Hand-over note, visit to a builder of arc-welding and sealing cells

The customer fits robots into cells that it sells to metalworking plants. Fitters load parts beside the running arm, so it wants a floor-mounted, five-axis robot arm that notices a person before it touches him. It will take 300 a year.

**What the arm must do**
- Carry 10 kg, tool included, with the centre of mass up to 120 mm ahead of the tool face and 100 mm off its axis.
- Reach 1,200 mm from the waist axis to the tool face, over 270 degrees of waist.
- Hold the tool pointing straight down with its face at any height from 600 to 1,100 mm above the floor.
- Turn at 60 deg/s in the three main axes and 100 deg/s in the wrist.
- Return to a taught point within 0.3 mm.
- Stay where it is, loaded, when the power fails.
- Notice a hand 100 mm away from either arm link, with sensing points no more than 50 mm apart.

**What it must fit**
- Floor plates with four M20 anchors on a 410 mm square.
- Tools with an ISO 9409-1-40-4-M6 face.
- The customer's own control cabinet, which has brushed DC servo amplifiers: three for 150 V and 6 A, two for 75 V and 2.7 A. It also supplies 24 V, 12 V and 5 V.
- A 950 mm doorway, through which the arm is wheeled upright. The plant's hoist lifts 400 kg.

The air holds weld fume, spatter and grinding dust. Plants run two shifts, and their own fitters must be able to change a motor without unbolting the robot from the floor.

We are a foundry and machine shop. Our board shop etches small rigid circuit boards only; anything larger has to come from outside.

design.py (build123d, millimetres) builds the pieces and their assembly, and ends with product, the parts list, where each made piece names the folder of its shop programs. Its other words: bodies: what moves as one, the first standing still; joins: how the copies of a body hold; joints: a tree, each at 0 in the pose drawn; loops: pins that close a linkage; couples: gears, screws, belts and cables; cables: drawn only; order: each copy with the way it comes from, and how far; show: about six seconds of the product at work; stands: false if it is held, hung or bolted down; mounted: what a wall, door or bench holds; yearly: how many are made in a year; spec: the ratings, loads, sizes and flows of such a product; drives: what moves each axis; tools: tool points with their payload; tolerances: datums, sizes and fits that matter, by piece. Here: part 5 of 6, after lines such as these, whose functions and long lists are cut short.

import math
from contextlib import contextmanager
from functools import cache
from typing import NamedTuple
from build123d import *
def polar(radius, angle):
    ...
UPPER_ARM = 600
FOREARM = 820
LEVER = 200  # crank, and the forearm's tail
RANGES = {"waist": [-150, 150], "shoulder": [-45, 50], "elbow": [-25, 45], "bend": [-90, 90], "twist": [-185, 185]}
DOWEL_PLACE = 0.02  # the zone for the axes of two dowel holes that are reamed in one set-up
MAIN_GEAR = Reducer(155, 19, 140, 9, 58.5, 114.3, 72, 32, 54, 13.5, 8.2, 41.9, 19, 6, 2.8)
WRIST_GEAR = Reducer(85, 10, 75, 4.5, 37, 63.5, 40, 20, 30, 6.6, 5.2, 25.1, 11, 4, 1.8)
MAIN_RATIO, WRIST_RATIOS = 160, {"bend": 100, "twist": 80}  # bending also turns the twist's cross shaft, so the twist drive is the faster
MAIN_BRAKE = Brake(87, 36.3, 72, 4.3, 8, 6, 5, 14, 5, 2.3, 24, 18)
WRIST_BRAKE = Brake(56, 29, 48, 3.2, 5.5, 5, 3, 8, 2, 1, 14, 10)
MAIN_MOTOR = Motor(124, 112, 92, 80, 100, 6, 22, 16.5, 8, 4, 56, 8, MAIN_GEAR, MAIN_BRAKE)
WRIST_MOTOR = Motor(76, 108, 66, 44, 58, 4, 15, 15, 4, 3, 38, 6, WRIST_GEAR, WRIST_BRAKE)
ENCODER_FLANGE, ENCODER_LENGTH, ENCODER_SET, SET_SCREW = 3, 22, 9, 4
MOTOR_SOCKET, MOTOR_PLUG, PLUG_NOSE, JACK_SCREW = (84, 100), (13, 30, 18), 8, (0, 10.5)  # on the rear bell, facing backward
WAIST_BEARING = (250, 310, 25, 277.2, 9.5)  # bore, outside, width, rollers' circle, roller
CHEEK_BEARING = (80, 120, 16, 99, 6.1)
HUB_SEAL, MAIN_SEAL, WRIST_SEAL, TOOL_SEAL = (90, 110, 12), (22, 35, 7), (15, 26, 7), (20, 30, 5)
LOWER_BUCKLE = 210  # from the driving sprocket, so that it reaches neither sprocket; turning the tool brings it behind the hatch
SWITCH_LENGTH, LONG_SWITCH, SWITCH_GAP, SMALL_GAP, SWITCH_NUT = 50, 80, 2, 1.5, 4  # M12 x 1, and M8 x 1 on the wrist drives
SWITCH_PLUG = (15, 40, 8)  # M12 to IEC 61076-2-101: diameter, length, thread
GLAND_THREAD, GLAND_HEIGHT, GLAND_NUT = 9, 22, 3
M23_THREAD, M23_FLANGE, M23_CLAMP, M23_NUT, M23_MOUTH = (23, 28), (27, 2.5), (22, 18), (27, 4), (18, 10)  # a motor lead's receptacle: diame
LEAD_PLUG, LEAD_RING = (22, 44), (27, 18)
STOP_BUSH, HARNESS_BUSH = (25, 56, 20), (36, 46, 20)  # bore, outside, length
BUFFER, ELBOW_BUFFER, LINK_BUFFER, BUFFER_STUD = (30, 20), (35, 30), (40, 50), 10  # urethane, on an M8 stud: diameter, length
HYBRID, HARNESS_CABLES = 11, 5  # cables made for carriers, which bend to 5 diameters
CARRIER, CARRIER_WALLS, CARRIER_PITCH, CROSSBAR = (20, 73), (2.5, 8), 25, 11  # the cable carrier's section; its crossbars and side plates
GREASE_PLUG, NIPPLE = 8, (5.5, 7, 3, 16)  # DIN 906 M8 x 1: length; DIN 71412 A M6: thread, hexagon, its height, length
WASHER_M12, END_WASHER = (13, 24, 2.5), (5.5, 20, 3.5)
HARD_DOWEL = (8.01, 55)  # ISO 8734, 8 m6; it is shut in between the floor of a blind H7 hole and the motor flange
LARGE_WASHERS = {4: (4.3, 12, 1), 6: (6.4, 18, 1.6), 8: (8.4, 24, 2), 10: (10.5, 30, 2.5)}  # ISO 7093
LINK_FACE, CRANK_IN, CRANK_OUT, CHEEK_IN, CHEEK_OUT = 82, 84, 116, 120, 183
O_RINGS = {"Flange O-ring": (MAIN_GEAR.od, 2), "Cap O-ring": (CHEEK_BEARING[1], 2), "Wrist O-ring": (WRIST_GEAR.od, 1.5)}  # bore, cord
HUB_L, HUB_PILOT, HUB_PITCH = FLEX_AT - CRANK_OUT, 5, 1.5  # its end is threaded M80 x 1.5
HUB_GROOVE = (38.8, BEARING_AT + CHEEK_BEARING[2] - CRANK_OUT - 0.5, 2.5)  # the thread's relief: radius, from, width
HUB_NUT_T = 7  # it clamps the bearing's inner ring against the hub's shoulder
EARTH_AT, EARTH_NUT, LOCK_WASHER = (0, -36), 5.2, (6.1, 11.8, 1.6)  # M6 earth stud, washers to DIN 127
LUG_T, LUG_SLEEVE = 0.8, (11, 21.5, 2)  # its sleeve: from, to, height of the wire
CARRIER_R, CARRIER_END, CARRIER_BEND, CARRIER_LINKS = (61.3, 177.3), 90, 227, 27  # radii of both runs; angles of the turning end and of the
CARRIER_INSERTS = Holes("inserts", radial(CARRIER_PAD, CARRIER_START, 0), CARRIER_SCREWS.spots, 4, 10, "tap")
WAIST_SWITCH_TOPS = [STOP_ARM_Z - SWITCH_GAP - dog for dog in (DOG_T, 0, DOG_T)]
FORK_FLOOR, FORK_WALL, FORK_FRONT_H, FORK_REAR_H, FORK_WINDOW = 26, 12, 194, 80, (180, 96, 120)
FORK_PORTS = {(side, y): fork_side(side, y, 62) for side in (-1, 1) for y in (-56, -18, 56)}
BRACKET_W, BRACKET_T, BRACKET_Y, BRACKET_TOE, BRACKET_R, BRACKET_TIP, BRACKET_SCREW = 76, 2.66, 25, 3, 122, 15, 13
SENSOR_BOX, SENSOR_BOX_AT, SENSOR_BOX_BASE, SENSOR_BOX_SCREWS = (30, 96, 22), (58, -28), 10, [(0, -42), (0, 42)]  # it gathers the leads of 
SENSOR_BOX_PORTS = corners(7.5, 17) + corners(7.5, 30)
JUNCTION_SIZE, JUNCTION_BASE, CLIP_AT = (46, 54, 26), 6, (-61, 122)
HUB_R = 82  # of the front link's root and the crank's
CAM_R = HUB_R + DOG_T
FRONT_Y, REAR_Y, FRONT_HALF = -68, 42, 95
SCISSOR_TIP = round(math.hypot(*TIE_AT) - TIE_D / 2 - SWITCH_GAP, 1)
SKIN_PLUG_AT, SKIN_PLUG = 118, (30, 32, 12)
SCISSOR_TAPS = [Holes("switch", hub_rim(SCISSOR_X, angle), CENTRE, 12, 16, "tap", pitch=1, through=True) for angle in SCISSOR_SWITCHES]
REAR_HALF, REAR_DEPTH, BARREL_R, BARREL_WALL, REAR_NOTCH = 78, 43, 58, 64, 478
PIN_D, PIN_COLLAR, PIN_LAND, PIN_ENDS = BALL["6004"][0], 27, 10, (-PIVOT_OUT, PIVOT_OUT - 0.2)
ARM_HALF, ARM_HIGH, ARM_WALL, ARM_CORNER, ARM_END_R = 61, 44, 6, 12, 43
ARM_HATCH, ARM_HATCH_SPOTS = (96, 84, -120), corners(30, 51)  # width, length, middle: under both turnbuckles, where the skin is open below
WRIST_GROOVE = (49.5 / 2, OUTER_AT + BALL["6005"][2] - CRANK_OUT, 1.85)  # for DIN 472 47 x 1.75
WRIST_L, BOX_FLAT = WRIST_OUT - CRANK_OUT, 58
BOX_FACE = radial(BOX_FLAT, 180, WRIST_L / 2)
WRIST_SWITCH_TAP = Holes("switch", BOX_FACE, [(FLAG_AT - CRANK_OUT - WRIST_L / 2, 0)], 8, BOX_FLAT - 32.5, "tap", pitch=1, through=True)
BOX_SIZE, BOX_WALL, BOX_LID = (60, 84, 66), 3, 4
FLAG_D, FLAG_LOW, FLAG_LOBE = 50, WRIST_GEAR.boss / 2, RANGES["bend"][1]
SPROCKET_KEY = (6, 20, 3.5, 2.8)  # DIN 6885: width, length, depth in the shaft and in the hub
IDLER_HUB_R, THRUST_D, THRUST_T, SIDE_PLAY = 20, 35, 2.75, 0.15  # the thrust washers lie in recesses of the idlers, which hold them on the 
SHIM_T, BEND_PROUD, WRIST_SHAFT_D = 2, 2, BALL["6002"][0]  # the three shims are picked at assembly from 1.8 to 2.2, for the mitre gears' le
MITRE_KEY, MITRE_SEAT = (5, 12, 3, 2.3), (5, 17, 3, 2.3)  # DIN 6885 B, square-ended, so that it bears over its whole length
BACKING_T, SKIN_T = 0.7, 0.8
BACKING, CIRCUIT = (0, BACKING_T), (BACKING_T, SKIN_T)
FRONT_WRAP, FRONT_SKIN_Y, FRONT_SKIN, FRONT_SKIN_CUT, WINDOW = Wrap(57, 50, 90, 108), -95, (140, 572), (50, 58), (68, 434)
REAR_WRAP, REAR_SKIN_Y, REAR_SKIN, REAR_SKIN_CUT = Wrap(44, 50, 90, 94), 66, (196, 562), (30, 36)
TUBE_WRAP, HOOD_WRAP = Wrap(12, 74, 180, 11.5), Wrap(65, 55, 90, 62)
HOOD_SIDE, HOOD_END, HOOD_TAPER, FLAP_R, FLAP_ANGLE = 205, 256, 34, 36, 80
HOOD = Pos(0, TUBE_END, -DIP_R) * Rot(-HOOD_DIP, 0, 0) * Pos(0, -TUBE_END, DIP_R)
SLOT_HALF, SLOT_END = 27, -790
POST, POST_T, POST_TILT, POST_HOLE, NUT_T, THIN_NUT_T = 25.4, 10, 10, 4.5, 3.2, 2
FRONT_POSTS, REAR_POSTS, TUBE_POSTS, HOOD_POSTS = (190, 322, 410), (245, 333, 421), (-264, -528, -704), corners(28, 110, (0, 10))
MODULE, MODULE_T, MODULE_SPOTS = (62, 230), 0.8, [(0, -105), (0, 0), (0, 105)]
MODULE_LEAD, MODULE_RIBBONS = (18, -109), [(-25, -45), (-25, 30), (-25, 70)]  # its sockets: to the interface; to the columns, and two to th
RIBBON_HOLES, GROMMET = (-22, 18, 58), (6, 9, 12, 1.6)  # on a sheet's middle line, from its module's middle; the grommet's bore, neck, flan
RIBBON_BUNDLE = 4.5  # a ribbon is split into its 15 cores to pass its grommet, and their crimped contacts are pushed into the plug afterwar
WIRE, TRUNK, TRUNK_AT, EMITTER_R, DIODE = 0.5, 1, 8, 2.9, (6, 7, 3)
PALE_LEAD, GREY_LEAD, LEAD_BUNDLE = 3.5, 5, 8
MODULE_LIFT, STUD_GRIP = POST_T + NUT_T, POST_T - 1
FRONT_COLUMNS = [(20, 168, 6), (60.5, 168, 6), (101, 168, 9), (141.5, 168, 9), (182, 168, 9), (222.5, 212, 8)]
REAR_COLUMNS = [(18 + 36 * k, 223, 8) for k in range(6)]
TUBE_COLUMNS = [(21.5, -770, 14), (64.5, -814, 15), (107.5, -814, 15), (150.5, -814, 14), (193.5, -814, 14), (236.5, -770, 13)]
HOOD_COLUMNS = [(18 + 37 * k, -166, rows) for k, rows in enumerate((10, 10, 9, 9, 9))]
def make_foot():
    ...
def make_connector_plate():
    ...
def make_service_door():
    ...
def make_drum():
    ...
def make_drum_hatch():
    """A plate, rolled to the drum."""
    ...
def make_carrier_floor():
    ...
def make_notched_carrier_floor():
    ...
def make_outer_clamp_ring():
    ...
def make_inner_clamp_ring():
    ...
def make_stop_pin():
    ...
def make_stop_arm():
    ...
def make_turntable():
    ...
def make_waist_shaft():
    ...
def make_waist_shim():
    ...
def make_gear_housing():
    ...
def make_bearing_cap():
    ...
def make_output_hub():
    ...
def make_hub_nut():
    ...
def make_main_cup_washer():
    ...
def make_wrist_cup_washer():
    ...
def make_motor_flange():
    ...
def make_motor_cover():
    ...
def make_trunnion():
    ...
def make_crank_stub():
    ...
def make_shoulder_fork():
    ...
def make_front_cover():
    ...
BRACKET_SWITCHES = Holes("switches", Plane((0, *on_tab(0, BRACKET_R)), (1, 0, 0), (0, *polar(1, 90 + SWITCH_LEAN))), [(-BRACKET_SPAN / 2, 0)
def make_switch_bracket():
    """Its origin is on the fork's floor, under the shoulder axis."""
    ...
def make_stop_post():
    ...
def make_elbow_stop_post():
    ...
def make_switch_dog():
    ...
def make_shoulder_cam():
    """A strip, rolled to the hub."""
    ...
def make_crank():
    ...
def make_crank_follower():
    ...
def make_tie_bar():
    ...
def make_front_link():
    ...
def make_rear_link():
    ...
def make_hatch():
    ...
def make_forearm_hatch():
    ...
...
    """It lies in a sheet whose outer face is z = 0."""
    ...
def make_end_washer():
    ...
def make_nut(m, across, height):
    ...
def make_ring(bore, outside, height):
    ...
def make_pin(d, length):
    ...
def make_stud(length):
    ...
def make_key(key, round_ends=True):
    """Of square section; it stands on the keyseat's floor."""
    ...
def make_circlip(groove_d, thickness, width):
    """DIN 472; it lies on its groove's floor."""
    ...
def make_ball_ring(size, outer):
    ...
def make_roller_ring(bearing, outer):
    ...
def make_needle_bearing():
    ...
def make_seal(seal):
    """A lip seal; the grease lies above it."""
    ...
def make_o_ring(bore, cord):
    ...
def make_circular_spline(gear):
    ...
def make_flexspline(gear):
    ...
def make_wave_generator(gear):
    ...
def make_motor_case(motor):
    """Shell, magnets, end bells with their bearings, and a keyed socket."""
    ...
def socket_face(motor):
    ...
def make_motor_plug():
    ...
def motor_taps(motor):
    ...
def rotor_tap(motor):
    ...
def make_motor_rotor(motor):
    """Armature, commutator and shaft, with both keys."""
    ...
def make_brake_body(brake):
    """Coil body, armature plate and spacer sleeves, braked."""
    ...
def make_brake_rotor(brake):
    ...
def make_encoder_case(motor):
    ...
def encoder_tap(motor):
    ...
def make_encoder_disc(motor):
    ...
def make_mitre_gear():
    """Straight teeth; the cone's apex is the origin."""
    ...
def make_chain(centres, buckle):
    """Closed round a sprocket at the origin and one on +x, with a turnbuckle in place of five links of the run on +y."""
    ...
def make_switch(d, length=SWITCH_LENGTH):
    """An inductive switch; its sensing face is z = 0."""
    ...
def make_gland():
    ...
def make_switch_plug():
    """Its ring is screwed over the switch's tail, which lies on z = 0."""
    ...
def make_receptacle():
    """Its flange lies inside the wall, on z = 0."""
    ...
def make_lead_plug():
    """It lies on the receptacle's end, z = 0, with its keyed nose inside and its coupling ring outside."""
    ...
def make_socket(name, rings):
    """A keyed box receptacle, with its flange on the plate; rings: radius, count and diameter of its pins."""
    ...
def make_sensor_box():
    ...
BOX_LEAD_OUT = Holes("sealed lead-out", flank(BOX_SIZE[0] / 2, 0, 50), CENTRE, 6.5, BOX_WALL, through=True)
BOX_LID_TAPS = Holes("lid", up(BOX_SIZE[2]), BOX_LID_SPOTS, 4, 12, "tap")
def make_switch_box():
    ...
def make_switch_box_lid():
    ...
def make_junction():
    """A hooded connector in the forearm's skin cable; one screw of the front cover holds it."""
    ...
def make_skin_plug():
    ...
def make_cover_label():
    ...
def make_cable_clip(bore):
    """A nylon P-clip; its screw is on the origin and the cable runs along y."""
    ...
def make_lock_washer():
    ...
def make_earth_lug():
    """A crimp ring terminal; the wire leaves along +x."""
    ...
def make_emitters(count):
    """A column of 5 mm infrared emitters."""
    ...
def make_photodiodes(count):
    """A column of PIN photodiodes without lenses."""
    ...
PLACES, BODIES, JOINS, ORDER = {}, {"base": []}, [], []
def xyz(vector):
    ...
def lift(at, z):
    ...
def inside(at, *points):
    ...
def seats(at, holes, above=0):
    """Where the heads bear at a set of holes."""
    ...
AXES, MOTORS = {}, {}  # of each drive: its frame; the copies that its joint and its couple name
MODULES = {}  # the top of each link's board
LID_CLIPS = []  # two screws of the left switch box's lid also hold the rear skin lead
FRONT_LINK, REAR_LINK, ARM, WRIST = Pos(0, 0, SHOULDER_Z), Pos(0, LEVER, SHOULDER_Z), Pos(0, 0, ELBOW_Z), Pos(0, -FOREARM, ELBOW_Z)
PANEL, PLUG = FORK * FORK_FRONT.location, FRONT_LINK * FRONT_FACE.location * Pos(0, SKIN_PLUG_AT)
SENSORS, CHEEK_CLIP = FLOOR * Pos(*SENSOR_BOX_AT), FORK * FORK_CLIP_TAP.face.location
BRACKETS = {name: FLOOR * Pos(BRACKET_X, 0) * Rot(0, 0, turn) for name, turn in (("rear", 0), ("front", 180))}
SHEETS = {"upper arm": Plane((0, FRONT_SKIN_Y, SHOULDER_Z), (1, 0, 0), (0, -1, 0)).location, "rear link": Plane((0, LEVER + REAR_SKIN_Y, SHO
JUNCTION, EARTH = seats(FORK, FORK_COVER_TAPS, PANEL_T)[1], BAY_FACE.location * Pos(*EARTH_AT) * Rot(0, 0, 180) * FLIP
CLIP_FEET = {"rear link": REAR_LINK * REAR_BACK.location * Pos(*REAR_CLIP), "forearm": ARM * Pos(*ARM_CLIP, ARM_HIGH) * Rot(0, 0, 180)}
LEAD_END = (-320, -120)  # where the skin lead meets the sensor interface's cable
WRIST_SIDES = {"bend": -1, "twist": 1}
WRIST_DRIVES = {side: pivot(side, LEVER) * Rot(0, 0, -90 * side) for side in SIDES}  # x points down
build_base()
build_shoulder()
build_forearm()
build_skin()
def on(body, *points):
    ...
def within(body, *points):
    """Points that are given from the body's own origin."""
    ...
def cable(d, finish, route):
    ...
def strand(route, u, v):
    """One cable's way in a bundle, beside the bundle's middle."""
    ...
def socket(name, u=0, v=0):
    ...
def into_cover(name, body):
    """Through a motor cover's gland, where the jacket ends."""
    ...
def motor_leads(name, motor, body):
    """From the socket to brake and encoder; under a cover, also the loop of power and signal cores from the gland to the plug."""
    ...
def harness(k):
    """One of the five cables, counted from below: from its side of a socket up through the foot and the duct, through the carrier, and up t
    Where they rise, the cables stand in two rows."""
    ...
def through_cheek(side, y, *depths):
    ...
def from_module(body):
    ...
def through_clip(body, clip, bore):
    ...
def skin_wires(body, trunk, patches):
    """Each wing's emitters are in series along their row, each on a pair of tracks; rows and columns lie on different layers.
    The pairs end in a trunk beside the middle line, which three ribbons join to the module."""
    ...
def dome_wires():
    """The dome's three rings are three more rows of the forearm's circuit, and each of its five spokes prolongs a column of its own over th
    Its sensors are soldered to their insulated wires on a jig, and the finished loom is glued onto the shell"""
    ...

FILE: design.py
def build_cables():
    front_y, middle_y, rear_y = sorted({y for _, y in FORK_PORTS})
    lug, fork = PLACES["Earth lug"][0], lambda *points: within("turret", *points)
    ports = iter(on("turret", *inside(SENSORS, (*spot, SENSOR_BOX[2] + 22), (*spot, SENSOR_BOX[2] + 6))) for spot in sorted(SENSOR_BOX_PORTS, key=lambda spot: (spot[0], spot[1])))
    plug = on("base", *inside(AXES["waist"] * socket_face(MAIN_MOTOR).location, (0, -3, MOTOR_PLUG[2] + 10), (0, -3, MOTOR_PLUG[2])))
    # The harness is made up on the bench, on the connector plate. Its four receptacles and its trunk plug pass the duct and the riser one by one, and the carrier's crossbars snap open.
    cables = [cable(HYBRID, DARK, socket("Socket", 0, -12) + on("base", (180, -50, 116), (70, -72, 56), (-8, -40, 34), (-46, -8, 58)) + plug),
              cable(2.4, GREEN, socket("Socket", -12, -8)[:1] + on("base", *inside(lug, (52, 30, 34), (58, 10, 20), (42, 0, 4), (LUG_SLEEVE[1] + 4, 0, LUG_SLEEVE[2]), (LUG_SLEEVE[0] + 1, 0, LUG_SLEEVE[2])))),
              cable(HYBRID, DARK, harness(0) + fork((61, 41, 79), (61, 26, 114), (58, -5, 125), (57, -30, 114), (56, -40, 91)) + on("turret", *inside(SENSORS, (0, 0, SENSOR_BOX[2] + 6))))]
    for k, side, y, way in ((1, 1, front_y, [(73, 41, 65), (68, 24, 94), (62, -7, 103), (69, -40, 89), (83, -52, 79)]),
                            (2, -1, front_y, [(43, 41, 73), (46, 23, 112), (41, -8, 127), (30, -55, 117), (-5, -81, 89), (-69, -61, 76)]),
                            (3, 1, rear_y, [(64, 53, 46), (74, 54, 60), (90, 55, 69)]),
                            (4, -1, rear_y, [(40, 53, 52), (18, 53, 73), (-30, 56, 79)])):
        back = -FORK_WALL - M23_FLANGE[1] - M23_CLAMP[1]
        cables.append(cable(HYBRID, DARK, harness(k) + fork(*way) + through_cheek(side, y, back - 8, back + 4)))
    # Each switch above the waist is plugged into the sensor box on the fork's floor.
    tails = [tail for at in BRACKETS.values() for tail in seats(at, BRACKET_SWITCHES, BRACKET_R - CAM_R - SWITCH_GAP - SWITCH_LENGTH)]
    for tail, way in zip(tails, ([(-89, 73, 76), (1, 68, 89), (32, 39, 94), (39, -39, 113), (47, -57, 86)], [(-40, 72, 72), (0, 62, 81), (33, 34, 106), (49, -20, 94), (48, -37, 85)],
                                 [(-48, -64, 93), (-6, -59, 59), (37, -41, 89), (47, -20, 86)], [(-88, -78, 74), (-4, -72, 100), (30, -29, 99), (47, -7, 88)])):
        cables.append(cable(4.5, DARK, on("turret", tail.position, lift(tail, -10).position) + fork(*way) + next(ports)))
    for k, (h, way) in enumerate(zip(SCISSOR_TAPS, ([(1, -11, 151), (7, -33, 124), (48, -58, 98)], [(0, -5, 151), (6, -22, 121), (51, -48, 95)]))):
        tail = seats(FRONT_LINK, h, SCISSOR_TIP - HUB_R - SWITCH_LENGTH)[0]
        cables.append(cable(4.5, DARK, on("upper arm", tail.position, lift(tail, -12).position) + within("upper arm", (22, 6 * k, -8)) + fork((0, 6 * k, 200), *way) + next(ports)))
    for side, main, wrist in ((-1, "shoulder", "bend"), (1, "elbow", "twist")):
        mirrored = lambda body, *points: within(body, *[(side * x, y, z) for x, y, z in points])
        tip = M23_THREAD[1] - FORK_WALL + LEAD_PLUG[1] - M23_MOUTH[1] + 1
        cables.append(cable(HYBRID, MAROON, through_cheek(side, front_y, tip - 6, tip + 8) + mirrored("turret", (252, -57, 57), (298, -56, 88)) + into_cover(main, "turret")))
        cables.append(cable(HYBRID, DARK, through_cheek(side, rear_y, tip - 6, tip + 8) + mirrored("turret", (260, 64, 26)) + mirrored("crank", (290, 116, -288), (292, 184, -262), (289, 200, -180)) + into_cover(wrist, "crank")))
        box = lift(WRIST_DRIVES[side], CRANK_OUT) * BOX_FACE.location
        x, back, out = WRIST_SWITCH_TAP.spots[0][0], SWITCH_LENGTH + FLAG_D / 2 + SMALL_GAP - BOX_FLAT, BOX_LEAD_OUT.face.origin.Z
        over = {-1: [(58, -18, 92), (39, -37, 100), (0, -43, 84), (-100, -43, 81), (-121, -29, 71)], 1: [(69, -9, 95), (80, -36, 100), (96, -46, 90), (118, -33, 71)]}[side]
        cables.append(cable(6, DARK, next(ports)[::-1] + fork(*over) + through_cheek(side, middle_y, -FORK_WALL, GLAND_HEIGHT + 8) + mirrored("turret", (222, 10, 66), (228, 130, 86))
                            + mirrored("crank", (215, 270, -100), (214, 305, 0), (222, 268, 84), (216, 216, 107)) + on("crank", *inside(box, (BOX_SIZE[0] / 2 + 14, 0, out), (BOX_SIZE[0] / 2, 0, out), (BOX_SIZE[0] / 2 - 12, 0, out), (x, 0, out - 18), (x, 0, back)))))
    for k, at in enumerate(PLACES["Switch plug"]):
        x, y, tail = lift(at, SWITCH_PLUG[1] - SWITCH_PLUG[2]).position
        cables.append(cable(4.5, DARK, socket("Wrist socket", 14 + 2.5 * k, 4 * k - 14) + on("base", (190, 58 + 6 * k, 134), (110, 126 + 6 * k, 150), (x + 24, y + 10 + 6 * k, tail - 50), (x, y, tail - 15), (x, y, tail))))
    for name in AXES:
        cables += motor_leads(name, *((WRIST_MOTOR, "crank") if name in WRIST_SIDES else (MAIN_MOTOR, "base" if name == "waist" else "turret")))
    # The leads of the three skin modules meet in the clip on the shoulder and run past the drum together.
    wide, long, high = JUNCTION_SIZE
    bundle = through_clip("turret", PLACES["Bundle clip"][0], LEAD_BUNDLE) + fork((-96, -146, 70), (-152, -194, 33)) + on("base", (-219, -190, 526), (-285, -190, 370), (-315, -205, 140), (-330, -210, 26))
    bundle += on("base", (-400, -205, 7), (-500, -120, 7), (-490, 10, 7), (-390, 50, 7), (LEAD_END[0], LEAD_END[1] + 70, 7))  # a loop on the floor gives the waist its range
    to_plug = lambda k: strand(bundle, *polar(2.1, 90 + 120 * k)) + on("base", (LEAD_END[0] + 10 * (k - 1), LEAD_END[1] + SKIN_PLUG[1] / 2, 7))
    cables.append(cable(GREY_LEAD, GREY, from_module("forearm") + within("forearm", (-3, -248, 60), (22, -230, 58)) + through_clip("forearm", PLACES["Forearm lead clip"][0], GREY_LEAD)
                        + within("forearm", (32, -182, 57), (56, -156, 54), (76, -140, 20), (74, -134, -30), (44, -116, -72))
                        + within("upper arm", (6, -45, 465), (50, -10, 390), (-50, 5, 320), (45, -5, 250), (-18, -20, 185), (-26, -44, 140), (-24, -78, 116), (-15, -102, 56))
                        + fork((25, -116, 208), (12, -116, 152), (-26, -116, 146)) + on("turret", *inside(JUNCTION, (wide / 2, -12, high / 2)))))
    cables.append(cable(PALE_LEAD, GREY, on("turret", *inside(JUNCTION, (0, long / 2 + 12, high / 2))) + fork((-90, -118, 244), (-114, -120, 220), (-108, -122, 160)) + to_plug(0)))
    # The rear link's lead follows the joints, with a loop between each two clips: from the link to the crank's switch box, and from there to the cheek.
    front_clip, rear_clip = LID_CLIPS
    cables.append(cable(PALE_LEAD, PALE, from_module("rear link")[:1] + through_clip("rear link", lift(CLIP_FEET["rear link"], POST_T), PALE_LEAD)
                        + within("rear link", (-24, 62, 168), (-56, 84, 132)) + within("crank", (-104, 306, 118), (-132, 284, 128))
                        + through_clip("crank", rear_clip, PALE_LEAD) + through_clip("crank", front_clip, PALE_LEAD) + within("crank", (-140, 130, 150), (-150, 112, 168))
                        + fork((-166, 106, 392), (-166, 98, 350), (-156, 82, 316)) + through_clip("turret", CHEEK_CLIP, PALE_LEAD)
                        + fork((-154, 10, 352), (-153, -46, 344), (-148, -112, 276), (-130, -126, 196), (-106, -126, 156), (-78, -108, 140)) + to_plug(1)))
    cables.append(cable(PALE_LEAD, PALE, from_module("upper arm") + within("upper arm", (38, -84, 148), (34, -82, 126)) + on("upper arm", *inside(PLUG, (SKIN_PLUG[0] / 2, 2, 7)))))
    cables.append(cable(PALE_LEAD, PALE, on("upper arm", *inside(PLUG, (-SKIN_PLUG[0] / 2, -2, 7))) + within("upper arm", (-90, -104, 102)) + fork((-146, -124, 293), (-137, -130, 207), (-108, -130, 158), (-77, -112, 141)) + to_plug(2)))
    # Three ribbons leave each module, pass the grommets in its sheet as bundles of cores, and fan out to the pads of both trunks.
    for body, under in (("upper arm", FRONT_Y - FRONT_SKIN_Y), ("rear link", REAR_SKIN_Y - REAR_DEPTH), ("forearm", TUBE_WRAP.radius - ARM_HIGH)):
        face = under - MODULE_LIFT - MODULE_T + SKIN_T
        top, low = face + GROMMET[3] + TRUNK / 2, face - SKIN_T - GROMMET[3] - 1
        for (x, y), hole in zip(MODULE_RIBBONS, RIBBON_HOLES):
            cables.append(cable(TRUNK, GREY, on(body, *inside(MODULES[body], (x - 4, y, 1), (x - 9, y, 2.5), (x - 8, y, 6), (x + 2, y, 6.5), (-6, hole, 5.5), (0, hole, low)))))
            cables.append(cable(RIBBON_BUNDLE, GREY, on(body, *inside(MODULES[body], (0, hole, low), (0, hole, top)))))
            cables.append(cable(TRUNK, COPPER, on(body, *inside(MODULES[body], *[(u, hole, z) for u, z in ((-TRUNK_AT, face + TRUNK / 2), (-6, top), (6, top), (TRUNK_AT, face + TRUNK / 2))]))))
    cables += skin_wires("upper arm", (FRONT_SKIN[0], WINDOW[1] - 12), [(SHEETS["upper arm"], FRONT_WRAP, FRONT_COLUMNS, FRONT_SPOTS + FRONT_WINGS)])
    cables += skin_wires("rear link", REAR_SKIN, [(SHEETS["rear link"], REAR_WRAP, REAR_COLUMNS, REAR_SPOTS + REAR_WINGS)])
    return cables + skin_wires("forearm", (SLOT_END + 3, HOOD_END), [(SHEETS["forearm"], TUBE_WRAP, TUBE_COLUMNS, TUBE_SPOTS), (SHEETS["forearm"] * HOOD, HOOD_WRAP, HOOD_COLUMNS, HOOD_POSTS + HOOD_WINGS)]) + dome_wires()


DARK, MAROON, GREY, PALE, GREEN, COPPER = "black rubber", "#3a2420 rubber", "#9c978c plastic", "#e2d8c0 plastic", "green plastic", "#a8683c plastic"


def copies(name, piece):
    return [at * piece for at in PLACES[name]]


if __name__ == "__main__":
    assembly = Compound(children=[
        *copies("Foot", make_foot()),  # Foot
        *copies("Connector plate", make_connector_plate()),  # Connector plate
        *copies("Screw M6x20", make_cap_screw(6, 20)),  # Screw M6x20
        *copies("Lock washer", make_lock_washer()),  # Lock washer
        *copies("Nut M6", make_nut(6, 10, EARTH_NUT)),  # Nut M6
        *copies("Earth lug", make_earth_lug()),  # Earth lug
        *copies("Socket", make_socket("Socket", ((0, 1, 2.4), (6.5, 6, 2.4), (13.5, 16, 1.6), (20.5, 24, 1.6)))),  # Socket
        *copies("Wrist socket", make_socket("Wrist socket", ((3.5, 4, 1.6), (8.5, 10, 1.6), (13.5, 16, 1.6), (18.5, 22, 1.6)))),  # Wrist socket
        *copies("Button screw M5x10", make_button_screw(5, 10)),  # Button screw M5x10
        *copies("Harness bush", make_ring(*HARNESS_BUSH)),  # Harness bush
        *copies("Drum", make_drum()),  # Drum
        *copies("Stop pin", make_stop_pin()),  # Stop pin
        *copies("Stop bush", make_ring(*STOP_BUSH)),  # Stop bush
        *copies("Hardened dowel 8x55", make_pin(*HARD_DOWEL)),  # Hardened dowel 8x55
        *copies("Grease nipple", make_grease_nipple()),  # Grease nipple
        *copies("Gear housing", make_gear_housing()),  # Gear housing
        *copies("Bearing RB8016 inner ring", make_roller_ring(CHEEK_BEARING, outer=False)),  # Bearing RB8016 inner ring
        *copies("Bearing RB8016 outer ring", make_roller_ring(CHEEK_BEARING, outer=True)),  # Bearing RB8016 outer ring
        *copies("Cap O-ring", make_o_ring(*O_RINGS["Cap O-ring"])),  # Cap O-ring
        *copies("Bearing cap", make_bearing_cap()),  # Bearing cap
        *copies("Hub seal", make_seal(HUB_SEAL)),  # Hub seal
        *copies("Output hub", make_output_hub()),  # Output hub
        *copies("Hub nut", make_hub_nut()),  # Hub nut
        *copies("Grease plug", make_set_screw(8, GREASE_PLUG)),  # Grease plug
        *copies("Screw M6x40", make_cap_screw(6, 40)),  # Screw M6x40
        *copies("Main circular spline", make_circular_spline(MAIN_GEAR)),  # Main circular spline
        *copies("Screw M8x35", make_cap_screw(8, 35)),  # Screw M8x35
        *copies("Stop arm", make_stop_arm()),  # Stop arm
        *copies("Notched carrier floor", make_notched_carrier_floor()),  # Notched carrier floor
        *copies("Carrier floor", make_carrier_floor()),  # Carrier floor
        *copies("Sunk screw M5x10", make_sunk_screw(10)),  # Sunk screw M5x10
        *copies("Waist shaft", make_waist_shaft()),  # Waist shaft
        *copies("Long proximity switch", make_switch(12, LONG_SWITCH)),  # Long proximity switch
        *copies("Switch nut", make_nut(12, 17, SWITCH_NUT)),  # Switch nut
        *copies("Main flexspline", make_flexspline(MAIN_GEAR)),  # Main flexspline
        *copies("Main cup washer", make_main_cup_washer()),  # Main cup washer
        *copies("Screw M12x90", make_cap_screw(12, 90)),  # Screw M12x90
        *copies("Motor flange", make_motor_flange()),  # Motor flange
        *copies("Main shaft seal", make_seal(MAIN_SEAL)),  # Main shaft seal
        *copies("Flange O-ring", make_o_ring(*O_RINGS["Flange O-ring"])),  # Flange O-ring
        *copies("Main motor", make_motor_case(MAIN_MOTOR)),  # Main motor
        *copies("Main motor rotor", make_motor_rotor(MAIN_MOTOR)),  # Main motor rotor
        *copies("Screw M6x25", make_cap_screw(6, 25)),  # Screw M6x25
        *copies("Main wave generator", make_wave_generator(MAIN_GEAR)),  # Main wave generator
        *copies("Large washer M8", make_ring(*LARGE_WASHERS[8])),  # Large washer M8
        *copies("Screw M8x16", make_cap_screw(8, 16)),  # Screw M8x16
        *copies("Main brake", make_brake_body(MAIN_BRAKE)),  # Main brake
        *copies("Main brake rotor", make_brake_rotor(MAIN_BRAKE)),  # Main brake rotor
        *copies("Main encoder", make_encoder_case(MAIN_MOTOR)),  # Main encoder
        *copies("Main encoder disc", make_encoder_disc(MAIN_MOTOR)),  # Main encoder disc
        *copies("Set screw", make_set_screw(3, SET_SCREW)),  # Set screw
        *copies("Screw M4x50", make_cap_screw(4, 50)),  # Screw M4x50
        *copies("Screw M6x16", make_cap_screw(6, 16)),  # Screw M6x16
        *copies("Motor plug", make_motor_plug()),  # Motor plug
        *copies("Screw M3x25", make_cap_screw(3, 25)),  # Screw M3x25
        *copies("Motor cover", make_motor_cover()),  # Motor cover
        *copies("Cover label", make_cover_label()),  # Cover label
        *copies("Cable gland", make_gland()),  # Cable gland
        *copies("Gland nut", make_nut(20, 24, GLAND_NUT)),  # Gland nut
        *copies("Button screw M4x6", make_button_screw(4, 6)),  # Button screw M4x6
        *copies("Screw M12x50", make_cap_screw(12, 50)),  # Screw M12x50
        *copies("Switch plug", make_switch_plug()),  # Switch plug
        *copies("Service door", make_service_door()),  # Service door
        *copies("Dowel 10x30", make_pin(10, 30)),  # Dowel 10x30
        *copies("Waist shim", make_waist_shim()),  # Waist shim
        *copies("Turntable", make_turntable()),  # Turntable
        *copies("Outer clamp ring", make_outer_clamp_ring()),  # Outer clamp ring
        *copies("Bearing RB25025 inner ring", make_roller_ring(WAIST_BEARING, outer=False)),  # Bearing RB25025 inner ring
        *copies("Bearing RB25025 outer ring", make_roller_ring(WAIST_BEARING, outer=True)),  # Bearing RB25025 outer ring
        *copies("Inner clamp ring", make_inner_clamp_ring()),  # Inner clamp ring
        *copies("Screw M10x30", make_cap_screw(10, 30)),  # Screw M10x30
        *copies("Carrier outer run", make_carrier_run(inner=False)),  # Carrier outer run
        *copies("Carrier inner run", make_carrier_run(inner=True)),  # Carrier inner run
        *copies("Screw M4x30", make_cap_screw(4, 30)),  # Screw M4x30
        *copies("Button screw M4x20", make_button_screw(4, 20)),  # Button screw M4x20
        *copies("Drum hatch", make_drum_hatch()),  # Drum hatch
        *copies("Screw M10x25", make_cap_screw(10, 25)),  # Screw M10x25
        *copies("Dowel 10x24", make_pin(10, 24)),  # Dowel 10x24
        *copies("Shoulder fork", make_shoulder_fork()),  # Shoulder fork
        *copies("Washer M12", make_ring(*WASHER_M12)),  # Washer M12
        *copies("Lifting hole plug", make_set_screw(12, 12)),  # Lifting hole plug
        *copies("Receptacle", make_receptacle()),  # Receptacle
        *copies("Receptacle nut", make_nut(M23_THREAD[0], *M23_NUT)),  # Receptacle nut

        *copies("Lead plug", make_lead_plug()),  # Lead plug
        *copies("Screw M12x30", make_cap_screw(12, 30)),  # Screw M12x30
        *copies("Switch bracket", make_switch_bracket()),  # Switch bracket
        *copies("Proximity switch", make_switch(12)),  # Proximity switch
        *copies("Sensor box", make_sensor_box()),  # Sensor box
        *copies("Stop post", make_stop_post()),  # Stop post
        *copies("Buffer", make_buffer(*BUFFER)),  # Buffer
        *copies("Elbow stop post", make_elbow_stop_post()),  # Elbow stop post
        *copies("Elbow buffer", make_buffer(*ELBOW_BUFFER)),  # Elbow buffer
        *copies("Screw M12x45", make_cap_screw(12, 45)),  # Screw M12x45
        *copies("Front link", make_front_link()),  # Front link
        *copies("Switch dog", make_switch_dog()),  # Switch dog
        *copies("Dog screw", make_sunk_screw(20)),  # Dog screw
        *copies("Stop screw", make_cap_screw(8, 16)),  # Stop screw
        *copies("Shoulder cam", make_shoulder_cam()),  # Shoulder cam
        *copies("Link buffer", make_buffer(*LINK_BUFFER)),  # Link buffer
        *copies("Bearing 6205 inner ring", make_ball_ring("6205", outer=False)),  # Bearing 6205 inner ring
        *copies("Bearing 6205 outer ring", make_ball_ring("6205", outer=True)),  # Bearing 6205 outer ring
        *copies("Tie bar", make_tie_bar()),  # Tie bar
        *copies("Crank", make_crank()),  # Crank
        *copies("Screw M12x40", make_cap_screw(12, 40)),  # Screw M12x40
        *copies("Crank follower", make_crank_follower()),  # Crank follower
        *copies("Large washer M10", make_ring(*LARGE_WASHERS[10])),  # Large washer M10
        *copies("Crank stub", make_crank_stub()),  # Crank stub
        *copies("Trunnion", make_trunnion()),  # Trunnion
        *copies("Bearing 6816 inner ring", make_ball_ring("6816", outer=False)),  # Bearing 6816 inner ring
        *copies("Bearing 6816 outer ring", make_ball_ring("6816", outer=True)),  # Bearing 6816 outer ring
        *copies("Screw M12x120", make_cap_screw(12, 120)),  # Screw M12x120
        *copies("Screw M12x80", make_cap_screw(12, 80)),  # Screw M12x80
        *copies("Rear link", make_rear_link()),  # Rear link
        *copies("Bearing 6812 inner ring", make_ball_ring("6812", outer=False)),  # Bearing 6812 inner ring
        *copies("Bearing 6812 outer ring", make_ball_ring("6812", outer=True)),  # Bearing 6812 outer ring
        *copies("Wrist housing", make_wrist_housing()),  # Wrist housing
        *copies("Bearing 6004 inner ring", make_ball_ring("6004", outer=False)),  # Bearing 6004 inner ring
        *copies("Bearing 6004 outer ring", make_ball_ring("6004", outer=True)),  # Bearing 6004 outer ring
        *copies("Bearing 6005 inner ring", make_ball_ring("6005", outer=False)),  # Bearing 6005 inner ring
        *copies("Bearing 6005 outer ring", make_ball_ring("6005", outer=True)),  # Bearing 6005 outer ring
        *copies("Circlip 47", make_circlip(2 * WRIST_GROOVE[0], 1.75, 4.2)),  # Circlip 47
        *copies("Sprocket shaft", make_sprocket_shaft()),  # Sprocket shaft
        *copies("Bearing spacer", make_bearing_spacer()),  # Bearing spacer
        *copies("Key 6x6x20", make_key(SPROCKET_KEY)),  # Key 6x6x20
        *copies("Drive sprocket", make_drive_sprocket()),  # Drive sprocket
        *copies("Wrist circular spline", make_circular_spline(WRIST_GEAR)),  # Wrist circular spline
        *copies("Twist circular spline", make_circular_spline(WRIST_GEAR)),  # Twist circular spline
        *copies("Screw M4x20", make_cap_screw(4, 20)),  # Screw M4x20
        *copies("Wrist flexspline", make_flexspline(WRIST_GEAR)),  # Wrist flexspline
        *copies("Twist flexspline", make_flexspline(WRIST_GEAR)),  # Twist flexspline
        *copies("Wrist cup washer", make_wrist_cup_washer()),  # Wrist cup washer
        *copies("Screw M6x50", make_cap_screw(6, 50)),  # Screw M6x50
        *copies("Wrist flange", make_wrist_flange()),  # Wrist flange
        *copies("Wrist shaft seal", make_seal(WRIST_SEAL)),  # Wrist shaft seal
        *copies("Wrist O-ring", make_o_ring(*O_RINGS["Wrist O-ring"])),  # Wrist O-ring
        *copies("Wrist motor", make_motor_case(WRIST_MOTOR)),  # Wrist motor
        *copies("Wrist motor rotor", make_motor_rotor(WRIST_MOTOR)),  # Wrist motor rotor
        *copies("Screw M4x22", make_cap_screw(4, 22)),  # Screw M4x22
        *copies("Wrist wave generator", make_wave_generator(WRIST_GEAR)),  # Wrist wave generator
        *copies("Twist wave generator", make_wave_generator(WRIST_GEAR)),  # Twist wave generator
        *copies("Large washer M4", make_ring(*LARGE_WASHERS[4])),  # Large washer M4
        *copies("Screw M4x12", make_cap_screw(4, 12)),  # Screw M4x12
        *copies("Wrist brake", make_brake_body(WRIST_BRAKE)),  # Wrist brake
        *copies("Wrist brake rotor", make_brake_rotor(WRIST_BRAKE)),  # Wrist brake rotor
        *copies("Wrist encoder", make_encoder_case(WRIST_MOTOR)),  # Wrist encoder
        *copies("Wrist encoder disc", make_encoder_disc(WRIST_MOTOR)),  # Wrist encoder disc
        *copies("Screw M3x40", make_cap_screw(3, 40)),  # Screw M3x40
        *copies("Screw M5x20", make_cap_screw(5, 20)),  # Screw M5x20
        *copies("Switch box", make_switch_box()),  # Switch box
        *copies("Screw M4x10", make_cap_screw(4, 10)),  # Screw M4x10
        *copies("Small proximity switch", make_switch(8)),  # Small proximity switch
        *copies("Small switch nut", make_nut(8, 13, SWITCH_NUT)),  # Small switch nut
        *copies("Switch box lid", make_switch_box_lid()),  # Switch box lid
        *copies("Button screw M4x12", make_button_screw(4, 12)),  # Button screw M4x12
        *copies("Button screw M4x16", make_button_screw(4, 16)),  # Button screw M4x16
        *copies("Forearm", make_forearm()),  # Forearm
        *copies("Wrist casing", make_wrist_casing()),  # Wrist casing
        *copies("Bearing 6002 inner ring", make_ball_ring("6002", outer=False)),  # Bearing 6002 inner ring
        *copies("Bearing 6002 outer ring", make_ball_ring("6002", outer=True)),  # Bearing 6002 outer ring
        *copies("Tool spacer", make_tool_spacer()),  # Tool spacer
        *copies("Nose cap", make_nose_cap()),  # Nose cap
        *copies("Tool seal", make_seal(TOOL_SEAL)),  # Tool seal
        *copies("Tool shaft", make_tool_shaft()),  # Tool shaft
        *copies("Shim ring", make_ring(WRIST_SHAFT_D, 21, SHIM_T)),  # Shim ring
        *copies("Key 5x5x12", make_key(MITRE_KEY, round_ends=False)),  # Key 5x5x12
        *copies("Mitre gear", make_mitre_gear()),  # Mitre gear
        *copies("End washer", make_end_washer()),  # End washer
        *copies("Sunk screw M5x16", make_sunk_screw(16)),  # Sunk screw M5x16
        *copies("Bearing 6902 inner ring", make_ball_ring("6902", outer=False)),  # Bearing 6902 inner ring
        *copies("Bearing 6902 outer ring", make_ball_ring("6902", outer=True)),  # Bearing 6902 outer ring
        *copies("Bend sprocket", make_bend_sprocket()),  # Bend sprocket
        *copies("Dowel 4x16", make_pin(4, 16)),  # Dowel 4x16
        *copies("Gear lid", make_gear_lid()),  # Gear lid
        *copies("Button screw M3x8", make_button_screw(3, 8)),  # Button screw M3x8
        *copies("Twist sprocket", make_twist_sprocket()),  # Twist sprocket
        *copies("Cross shaft", make_cross_shaft()),  # Cross shaft
        *copies("Bend spacer", make_bend_spacer()),  # Bend spacer
        *copies("Twist spacer", make_twist_spacer()),  # Twist spacer
        *copies("Bearing cup", make_bearing_cup()),  # Bearing cup
        *copies("Button screw M4x10", make_button_screw(4, 10)),  # Button screw M4x10
        *copies("Large washer M6", make_ring(*LARGE_WASHERS[6])),  # Large washer M6
        *copies("Screw M6x10", make_cap_screw(6, 10)),  # Screw M6x10
        *copies("Double sprocket", make_double_sprocket()),  # Double sprocket
        *copies("Needle bearing", make_needle_bearing()),  # Needle bearing
        *copies("Thrust washer", make_ring(PIN_D, THRUST_D, THRUST_T)),  # Thrust washer
        *copies("Pivot pin", make_pivot_pin()),  # Pivot pin
        *copies("Pivot spacer", make_pivot_spacer()),  # Pivot spacer
        *copies("Lower chain", make_chain(UPPER_ARM, LOWER_BUCKLE)),  # Lower chain
        *copies("Upper chain", make_chain(FOREARM + LEVER, LEVER - ARM_HATCH[2])),  # Upper chain
        *copies("Hatch", make_hatch()),  # Hatch
        *copies("Forearm hatch", make_forearm_hatch()),  # Forearm hatch
        *copies("Button screw M4x8", make_button_screw(4, 8)),  # Button screw M4x8
        *copies("Upright post foot", make_upright_post_foot()),  # Upright post foot
        *copies("Rear lead clip", make_cable_clip(PALE_LEAD)),  # Rear lead clip
        *copies("Forearm lead clip", make_cable_clip(GREY_LEAD)),  # Forearm lead clip
        *copies("Stud M4x20", make_stud(20)),  # Stud M4x20
        *copies("Nut M4", make_nut(4, 7, NUT_T)),  # Nut M4
        *copies("Skin module", make_skin_module()),  # Skin module
        *copies("Tilted post foot", make_tilted_post_foot()),  # Tilted post foot
        *copies("Stud M4x30", make_stud(30)),  # Stud M4x30
        *copies("Front sheet", make_front_sheet()),  # Front sheet
        *copies("Front circuit", make_front_sheet(CIRCUIT)),  # Front circuit
        *copies("Stud M4x16", make_stud(16)),  # Stud M4x16
        *copies("Thin nut M4", make_nut(4, 7, THIN_NUT_T)),  # Thin nut M4
        *copies("Grommet", make_grommet()),  # Grommet
        *copies("Emitters x6", make_emitters(6)),  # Emitters x6
        *copies("Photodiodes x6", make_photodiodes(6)),  # Photodiodes x6
        *copies("Emitters x9", make_emitters(9)),  # Emitters x9
        *copies("Photodiodes x9", make_photodiodes(9)),  # Photodiodes x9
        *copies("Emitters x8", make_emitters(8)),  # Emitters x8
        *copies("Photodiodes x8", make_photodiodes(8)),  # Photodiodes x8
        *copies("Stud M4x26", make_stud(26)),  # Stud M4x26
        *copies("Rear sheet", make_rear_sheet()),  # Rear sheet
        *copies("Rear circuit", make_rear_sheet(CIRCUIT)),  # Rear circuit
        *copies("Stud M4x35", make_stud(35)),  # Stud M4x35
        *copies("Forearm sheet", make_forearm_sheet()),  # Forearm sheet
        *copies("Forearm circuit", make_forearm_sheet(CIRCUIT)),  # Forearm circuit
        *copies("Stud M4x65", make_stud(65)),  # Stud M4x65
        *copies("Emitters x14", make_emitters(14)),  # Emitters x14
        *copies("Photodiodes x14", make_photodiodes(14)),  # Photodiodes x14
        *copies("Emitters x15", make_emitters(15)),  # Emitters x15
        *copies("Photodiodes x15", make_photodiodes(15)),  # Photodiodes x15
        *copies("Emitters x13", make_emitters(13)),  # Emitters x13
        *copies("Photodiodes x13", make_photodiodes(13)),  # Photodiodes x13
        *copies("Emitters x10", make_emitters(10)),  # Emitters x10
        *copies("Photodiodes x10", make_photodiodes(10)),  # Photodiodes x10
        *copies("Dome half", make_dome_half()),  # Dome half
        *copies("Emitters x1", make_emitters(1)),  # Emitters x1
        *copies("Photodiodes x1", make_photodiodes(1)),  # Photodiodes x1
        *copies("Skin plug", make_skin_plug()),  # Skin plug
        *copies("Front cover", make_front_cover()),  # Front cover
        *copies("Bundle clip", make_cable_clip(LEAD_BUNDLE)),  # Bundle clip
        *copies("Junction", make_junction()),  # Junction
        *copies("Button screw M5x16", make_button_screw(5, 16)),  # Button screw M5x16
    ])

# ---------------------------------------------------------------- product

BEIGE, BLACK, BROWN, CREAM, OXIDE = "#c8ab86 paint", "black paint", "#6b4a36 paint", "#e4d9a6 plastic", "blackened steel"
IRON, DUCTILE, CAST_ALLOY, ALLOY, STEEL, SHEET, PLATE = "cast iron", "ductile iron", "aluminium A356", "aluminium 6061-T6", "steel C45", "steel DC01", "mild steel S235"
MADE = {
    (IRON, BLACK): ["Foot"],
    (IRON, BEIGE): ["Drum"],
    (DUCTILE, BEIGE): ["Crank", "Crank follower"],
    (CAST_ALLOY, BEIGE): ["Shoulder fork", "Front link", "Rear link", "Forearm"],
    (ALLOY, BEIGE): ["Gear housing"],
    (ALLOY, BLACK): ["Motor flange", "Wrist flange", "Wrist housing"],
    (ALLOY, BROWN): ["Wrist casing"],
    (ALLOY, "aluminium"): ["Bearing cap"],
    (STEEL, "steel"): ["Outer clamp ring", "Inner clamp ring", "Turntable", "Waist shaft", "Output hub", "Trunnion", "Crank stub", "Pivot pin", "Pivot spacer", "Sprocket shaft", "Hub nut", "Bearing cup",
                       "Drive sprocket", "Double sprocket", "Bend sprocket", "Twist sprocket", "Cross shaft", "Bend spacer", "Twist spacer", "Tool spacer", "Bearing spacer"],
    (STEEL, OXIDE): ["Tool shaft", "Nose cap", "Stop pin", "Tie bar"],
    (SHEET, BLACK): ["Motor cover", "Connector plate", "Service door"],
    (SHEET, BEIGE): ["Front cover", "Hatch", "Forearm hatch", "Drum hatch"],
    (SHEET, "zinc steel"): ["Switch bracket", "Gear lid", "Carrier floor", "Notched carrier floor"],
    (SHEET, "steel"): ["Waist shim", "Wrist cup washer"],
    (PLATE, BLACK): ["Switch dog", "Shoulder cam", "Stop post", "Elbow stop post"],
    (PLATE, "steel"): ["Main cup washer", "Stop arm"],
    ("PET", CREAM): ["Front sheet", "Rear sheet", "Forearm sheet"],
    ("ABS", CREAM): ["Dome half"],
    ("acrylic", "clear"): ["Tilted post foot", "Upright post foot"],
    ("FR4", "green"): ["Skin module"],
}


def thread(d, pitch, start, end, male=False):
    return {"male": male, "d": d, "pitch": pitch, "from": [0, 0, start], "to": [0, 0, end]}


def tapped(*sets):
    return [{"male": False, "d": h.d, "pitch": h.lead, "from": xyz(h.face.from_local_coords((*spot, 0))), "to": xyz(h.face.from_local_coords((*spot, -h.depth)))} for h in sets for spot in h.spots]


def bought(name, material, finish, grams, *threads, **more):
    return {"bought": name, "material": material, "finish": finish, "grams": grams, **({"threads": list(threads)} if threads else {}), **more}


def drive_parts(size, motor, names, grams):
    """names: reducer, motor, brake, encoder."""
    parts = [("circular spline", 0, "cast iron"), ("flexspline", 0, "steel"), ("wave generator", 0, "steel"), ("motor", 1, "steel"), ("motor rotor", 1, "steel"),
             ("brake", 2, "steel"), ("brake rotor", 2, "steel"), ("encoder", 3, "aluminium"), ("encoder disc", 3, "aluminium")]
    threads = {"motor": tapped(*motor_taps(motor)), "motor rotor": tapped(rotor_tap(motor)), "encoder disc": tapped(encoder_tap(motor))}
    return {f"{size} {part}": bought(names[k], material, BLACK if part in ("motor", "encoder") else "steel", g, *threads.get(part, ())) for (part, k, material), g in zip(parts, grams)}


def rings(size, name, inner, outer):
    return {f"Bearing {size} {ring} ring": bought(name, "bearing steel 100Cr6", "steel", g) for ring, g in (("inner", inner), ("outer", outer))}


def standard(name):
    """The catalogue name of a screw, stud or small ball bearing."""
    words = name.split()
    family = {"Screw": "ISO4762", "Button": "ISO7380", "Stud": "ROD", "Dowel": "ISO2338", "Nut": "ISO4032", "Washer": "ISO7089", "Sunk": "ISO10642", "Thin": "ISO4035"}.get(words[0])
    if words[0] in ("Emitters", "Photodiodes"):
        count, emits = int(words[1][1:]), words[0] == "Emitters"
        return bought(f"{'infrared emitter 5 mm, 880 nm' if emits else 'PIN photodiode 7 x 6, without lens'}, {count} off", "epoxy", "#fbf6e4 plastic" if emits else "#1c1612 plastic", round(0.2 * count, 1))
    return {"bought": f"{family} {words[-1]}" if family else f"BEARING {words[1]}"}


BOUGHT = {
    **drive_parts("Main", MAIN_MOTOR, ("strain wave reducer, cup component set 45, 160 to 1, 402 N m", "DC servo motor 750 W, 150 V, 6 A, 3.6 N m, 2000 rpm, with thermal protector, tachogenerator and rear shaft",
                                       "spring-applied brake 4 N m, 24 V, bore 14, 87 x 36.3", "incremental encoder 1000 lines, 5 V, hollow shaft 8"), (1150, 460, 690, 5200, 2300, 820, 80, 130, 20)),
    **drive_parts("Wrist", WRIST_MOTOR, ("strain wave reducer, cup component set 25, 100 to 1, 67 N m", "DC servo motor 150 W, 75 V, 2.7 A, 0.5 N m, 3000 rpm, with thermal protector, tachogenerator and rear shaft",
                                         "spring-applied brake 1 N m, 24 V, bore 8, 56 x 29", "multi-turn absolute encoder, 12 + 12 bit, SSI, 5 V, hollow shaft 6"), (210, 84, 126, 1400, 600, 305, 25, 60, 10)),
    **{f"Twist {part}": bought("strain wave reducer, cup component set 25, 80 to 1, 63 N m", material, "steel", g)
       for part, material, g in (("circular spline", "cast iron", 210), ("flexspline", "steel", 84), ("wave generator", "steel", 126))},
    **rings("RB25025", "crossed roller bearing RB25025UU, 250 x 310 x 25, sealed on both sides, split outer ring with grease groove and holes, 150 kN", 2134, 2866),
    **rings("RB8016", "crossed roller bearing 80 x 120 x 16, split outer ring, 42.1 kN", 298, 402),
    **rings("6816", "thin section ball bearing 6816-2RS, 80 x 100 x 10", 70, 80),
    **rings("6812", "thin section ball bearing 6812-2RS, 60 x 78 x 10", 50, 55),
    **{name: bought(f"rotary shaft seal {d} x {od} x {b}, type A, nbr", "rubber", "black rubber", g)
       for name, (d, od, b), g in (("Hub seal", HUB_SEAL, 60), ("Main shaft seal", MAIN_SEAL, 9), ("Wrist shaft seal", WRIST_SEAL, 6), ("Tool seal", TOOL_SEAL, 5))},
    **{f"Large washer M{m}": bought(f"large or penny washer ISO7093 M{m}, {od} x {t}, zinc steel", "mild steel", "zinc steel", g) for (m, (_, od, t)), g in zip(LARGE_WASHERS.items(), (0.8, 2.8, 6.2, 12.2))},
    **{name: {"bought": f"ORING {bore}x{cord}"} for name, (bore, cord) in O_RINGS.items()},
    "Dog screw": {"bought": "ISO10642 M5x20", "finish": OXIDE},
    "Stop screw": {"bought": "ISO4762 M8x16", "finish": BROWN},
    "Set screw": {"bought": f"ISO4026 M3x{SET_SCREW}"},
    "Lifting hole plug": {"bought": "ISO4026 M12x12"},
    "Hardened dowel 8x55": bought("hardened dowel pin 8 m6 x 55, steel, ISO 8734", "steel", "steel", 21.6),
    "Grease plug": bought("taper screw plug DIN906 M8x1, steel, hexagon socket 4", "steel", OXIDE, 2.5, thread(8, 1, 0, -GREASE_PLUG, True)),
    "Grease nipple": bought("grease nipple M6, DIN 71412 A, straight", "zinc steel", "zinc steel", 3.1, thread(6, 1, 0, -NIPPLE[0], True)),
    "End washer": bought("countersunk shaft end washer 20 x 3.5, for M5", "steel", OXIDE, 7),
    **{f"Carrier {run} run": bought(f"cable carrier with reverse bend, for rotary use, inside 15 x 57, {CARRIER_LINKS} links of {CARRIER_PITCH}, snap-open crossbars, end brackets with strain relief", "PA6", "black plastic", g, *threads)
       for run, g, threads in (("outer", 210, tapped(CARRIER_INSERTS)), ("inner", 100, ()))},
    "Receptacle": bought("keyed rear-mount receptacle M23 x 1 with cable clamp, 3 power contacts 20 A and 14 signal contacts, 250 V", "brass", "nickel", 70, thread(M23_THREAD[0], 1, M23_THREAD[1], 8, True)),
    "Receptacle nut": bought("thin panel nut M23x1, hexagon 27, 4 thick, brass", "brass", "brass", 7, thread(M23_THREAD[0], 1, 0, M23_NUT[1])),
    "Lead plug": bought("keyed cable plug M23 x 1 with coupling ring, 3 power contacts 20 A and 14 signal contacts, 250 V", "PA6", "black plastic", 45, thread(M23_THREAD[0], 1, 1 - M23_MOUTH[1], 0)),
    "Switch plug": bought("keyed sensor plug M12 x 1, straight, 4 contacts, with moulded lead", "PA6", "black plastic", 14, thread(12, 1, -SWITCH_PLUG[2], 0)),
    **{f"{name} circuit": bought(f"two-layer polyimide flexible circuit, 0.1 thick, self-adhesive, {size}", "polyimide", CREAM, g, flexible=True)
       for name, size, g in (("Front", "490 x 432", 36), ("Rear", "434 x 366", 30), ("Forearm", "514 x 1145", 100))},
    **{name: bought(f"urethane rubber buffer {d} x {long}, 90 Shore A, one stud M8 x {BUFFER_STUD}", "rubber", "black rubber", g, thread(8, 1.25, 0, -BUFFER_STUD, True))
       for name, (d, long), g in (("Buffer", BUFFER, 30), ("Elbow buffer", ELBOW_BUFFER, 48), ("Link buffer", LINK_BUFFER, 95))},
    "Grommet": bought("rubber grommet, bore 6, for a 9 mm hole in 0.8 mm sheet", "rubber", MAROON, 0.3),
    "Motor plug": bought("keyed motor plug with jack screw, 3 power contacts 25 A and 14 signal contacts, 250 V", "PA6", "black plastic", 14),
    "Sensor box": bought("sensor distribution box, 8 ports M8, 24 V, with trunk connector", "PA6", "black plastic", 90),
    "Circlip 47": bought("bore circlip DIN 472 47 x 1.75, groove 49.5 x 1.85", "spring steel", OXIDE, 6.5),
    "Key 6x6x20": bought("parallel key DIN6885 A 6 x 6 x 20, steel C45", STEEL, "steel", 5.3),
    "Key 5x5x12": bought("square-ended parallel key DIN6885 B 5 x 5 x 12, steel C45", STEEL, "steel", 2.4),
    "Shim ring": bought("shim ring 15 x 21, steel, DIN 988, picked from 1.8 to 2.2 thick", "steel", "steel", 2.6),
    "Thrust washer": bought("bearing washer LS 2035, 20 x 35 x 2.75, hardened and ground", "bearing steel 100Cr6", "steel", 14),
    "Needle bearing": bought("drawn cup needle bearing HK2016, 20 x 26 x 16", "bearing steel 100Cr6", "steel", 19),
    "Mitre gear": bought("hardened and ground mitre gear, module 2, 20 teeth, face 9, backlash 0.04 at most, bore 15 with keyway", "case-hardening steel 16MnCr5", "steel", 75),
    "Lower chain": bought("roller chain 06B-1, simplex, 139 pitches, with M5 turnbuckle of class 8.8, breaking load 8.9 kN or more", "steel", "steel", 560),
    "Upper chain": bought("roller chain 06B-1, simplex, 227 pitches, with M5 turnbuckle of class 8.8, breaking load 8.9 kN or more", "steel", "steel", 900),
    "Proximity switch": bought("inductive proximity switch M12 x 1, 4 mm, 24 V, with 2 m lead", "brass", "nickel", 30, thread(12, 1, 0, -SWITCH_LENGTH, True)),
    "Long proximity switch": bought("inductive proximity switch M12 x 1, long body, 4 mm, 24 V, with M12 connector", "brass", "nickel", 40, thread(12, 1, 0, -LONG_SWITCH, True)),
    "Switch nut": bought("thin panel nut M12x1, hexagon 17, 4 thick, brass", "brass", "nickel", 5, thread(12, 1, 0, SWITCH_NUT)),
    "Small proximity switch": bought("inductive proximity switch M8 x 1, 2.5 mm, 24 V, with 2 m lead", "stainless steel", "steel", 15, thread(8, 1, 0, -SWITCH_LENGTH, True)),
    "Small switch nut": bought("thin panel nut M8x1, hexagon 13, 4 thick, brass", "brass", "nickel", 3, thread(8, 1, 0, SWITCH_NUT)),
    "Stop bush": bought("urethane rubber bush 25 x 56 x 20, 90 Shore A", "rubber", "black rubber", 47),
    "Harness bush": bought("split rubber bush 36 x 46 x 20, for a cable bundle", "rubber", "black rubber", 15),
    "Cable gland": bought("brass cable gland M20 x 1.5, cable 6 to 13 mm, IP68", "brass", "brass", 30, thread(20, 1.5, 0, -GLAND_THREAD, True)),
    "Gland nut": bought("thin panel nut M20x1.5, hexagon 24, 3 thick, brass", "brass", "brass", 5, thread(20, 1.5, 0, GLAND_NUT)),
    "Socket": bought("keyed box receptacle MS3102A36-7P, 7 contacts of 23 A and 40 of 13 A, 500 V", "aluminium", "#55583a paint", 130),
    "Wrist socket": bought("keyed box receptacle MS3102A32-414P, 52 contacts of 13 A, 500 V", "aluminium", "#55583a paint", 110),
    "Switch box": bought("die-cast terminal box 60 x 84 x 66, drilled", "aluminium", BLACK, 210, *tapped(BOX_LID_TAPS)),
    "Switch box lid": bought("lid for die-cast terminal box 60 x 84", "aluminium", BLACK, 50),
    "Junction": bought("hooded 25-way connector with panel base", "ABS", "#9a8670 plastic", 60),
    "Skin plug": bought("keyed 12-way nylon plug and socket", "PA6", "white plastic", 10),
    "Cover label": bought("self-adhesive polyester warning label 90 x 50, printed: brake comes away with motor, prop the arm first", "PET", "#f0c419 plastic", 1.2),
    **{name: bought(f"nylon P-clip {d} mm, 10 wide, M4", "PA6", "white plastic", 1) for name, d in (("Bundle clip", LEAD_BUNDLE), ("Forearm lead clip", GREY_LEAD), ("Rear lead clip", PALE_LEAD))},
    "Earth lug": bought("crimp ring terminal M6, blue, 1.5-2.5 mm2", "copper, tinned", "tin", 1.2),
    "Lock washer": bought("spring lock washer M6, DIN 127 B, 6.1 x 11.8 x 1.6", "spring steel", "zinc steel", 0.8),
}
PLANNED_THREADS = {"Tilted post foot": tapped(post_hole(POST_TILT)), "Upright post foot": tapped(post_hole(0)),
                   "Output hub": [thread(CHEEK_BEARING[0], HUB_PITCH, HUB_L, HUB_GROOVE[1] + HUB_GROOVE[2], True)], "Hub nut": [thread(CHEEK_BEARING[0], HUB_PITCH, HUB_NUT_T, 0)]}
PIECES = {name: {"folder": name.lower().replace(" ", "_"), "material": material, "finish": finish, **({"flexible": True} if material == "PET" else {}),
                 **({"threads": PLANNED_THREADS[name]} if name in PLANNED_THREADS else {})} for (material, finish), names in MADE.items() for name in names}
PIECES |= {name: BOUGHT.get(name) or standard(name) for name in PLACES if name not in PIECES}

X_AXIS = [1, 0, 0]


def hinge(name, parent, body, at, axis=X_AXIS):
    return {"name": name, "type": "hinge", "on": parent, "moves": body, "at": xyz(at.position), "axis": axis, **({"range": RANGES[name]} if name in RANGES else {})}


def reducer(name, joint, ratio):
    return {"follows": f"{name} rotor", "drive": joint, "ratio": -ratio, "between": [MOTORS[name]["wave"], MOTORS[name]["cup"]], "unit": True}


def chains(name, joint, sprocket):
    parts = MOTORS[name]
    return [{"follows": f"{name} idler", "drive": joint, "between": [parts["idler"], sprocket], "belt": parts["upper"]},
            {"follows": f"{name} sprocket shaft", "drive": f"{name} idler", "between": [parts["sprocket"], parts["idler"]], "belt": parts["lower"]},
            reducer(name, f"{name} sprocket shaft", WRIST_RATIOS[name])]


def dowelled(holes, seat, pilot):
    """A pair of dowel holes, placed closely from the face that seats and the pilot."""
    middles = [holes.face.from_local_coords((*spot, -holes.depth / 2)) for spot in holes.spots]
    return {"datums": [xyz(seat), xyz(pilot)], "features": [{"at": xyz(at), "d": holes.d, "size": "H7", "position": DOWEL_PLACE} for at in middles]}


def drive(name, rated, peak, speed, **more):
    return {"joint": name, "by": MOTORS[name]["by"], "rated": rated, "peak": peak, "speed": speed, "brake": True, **more}
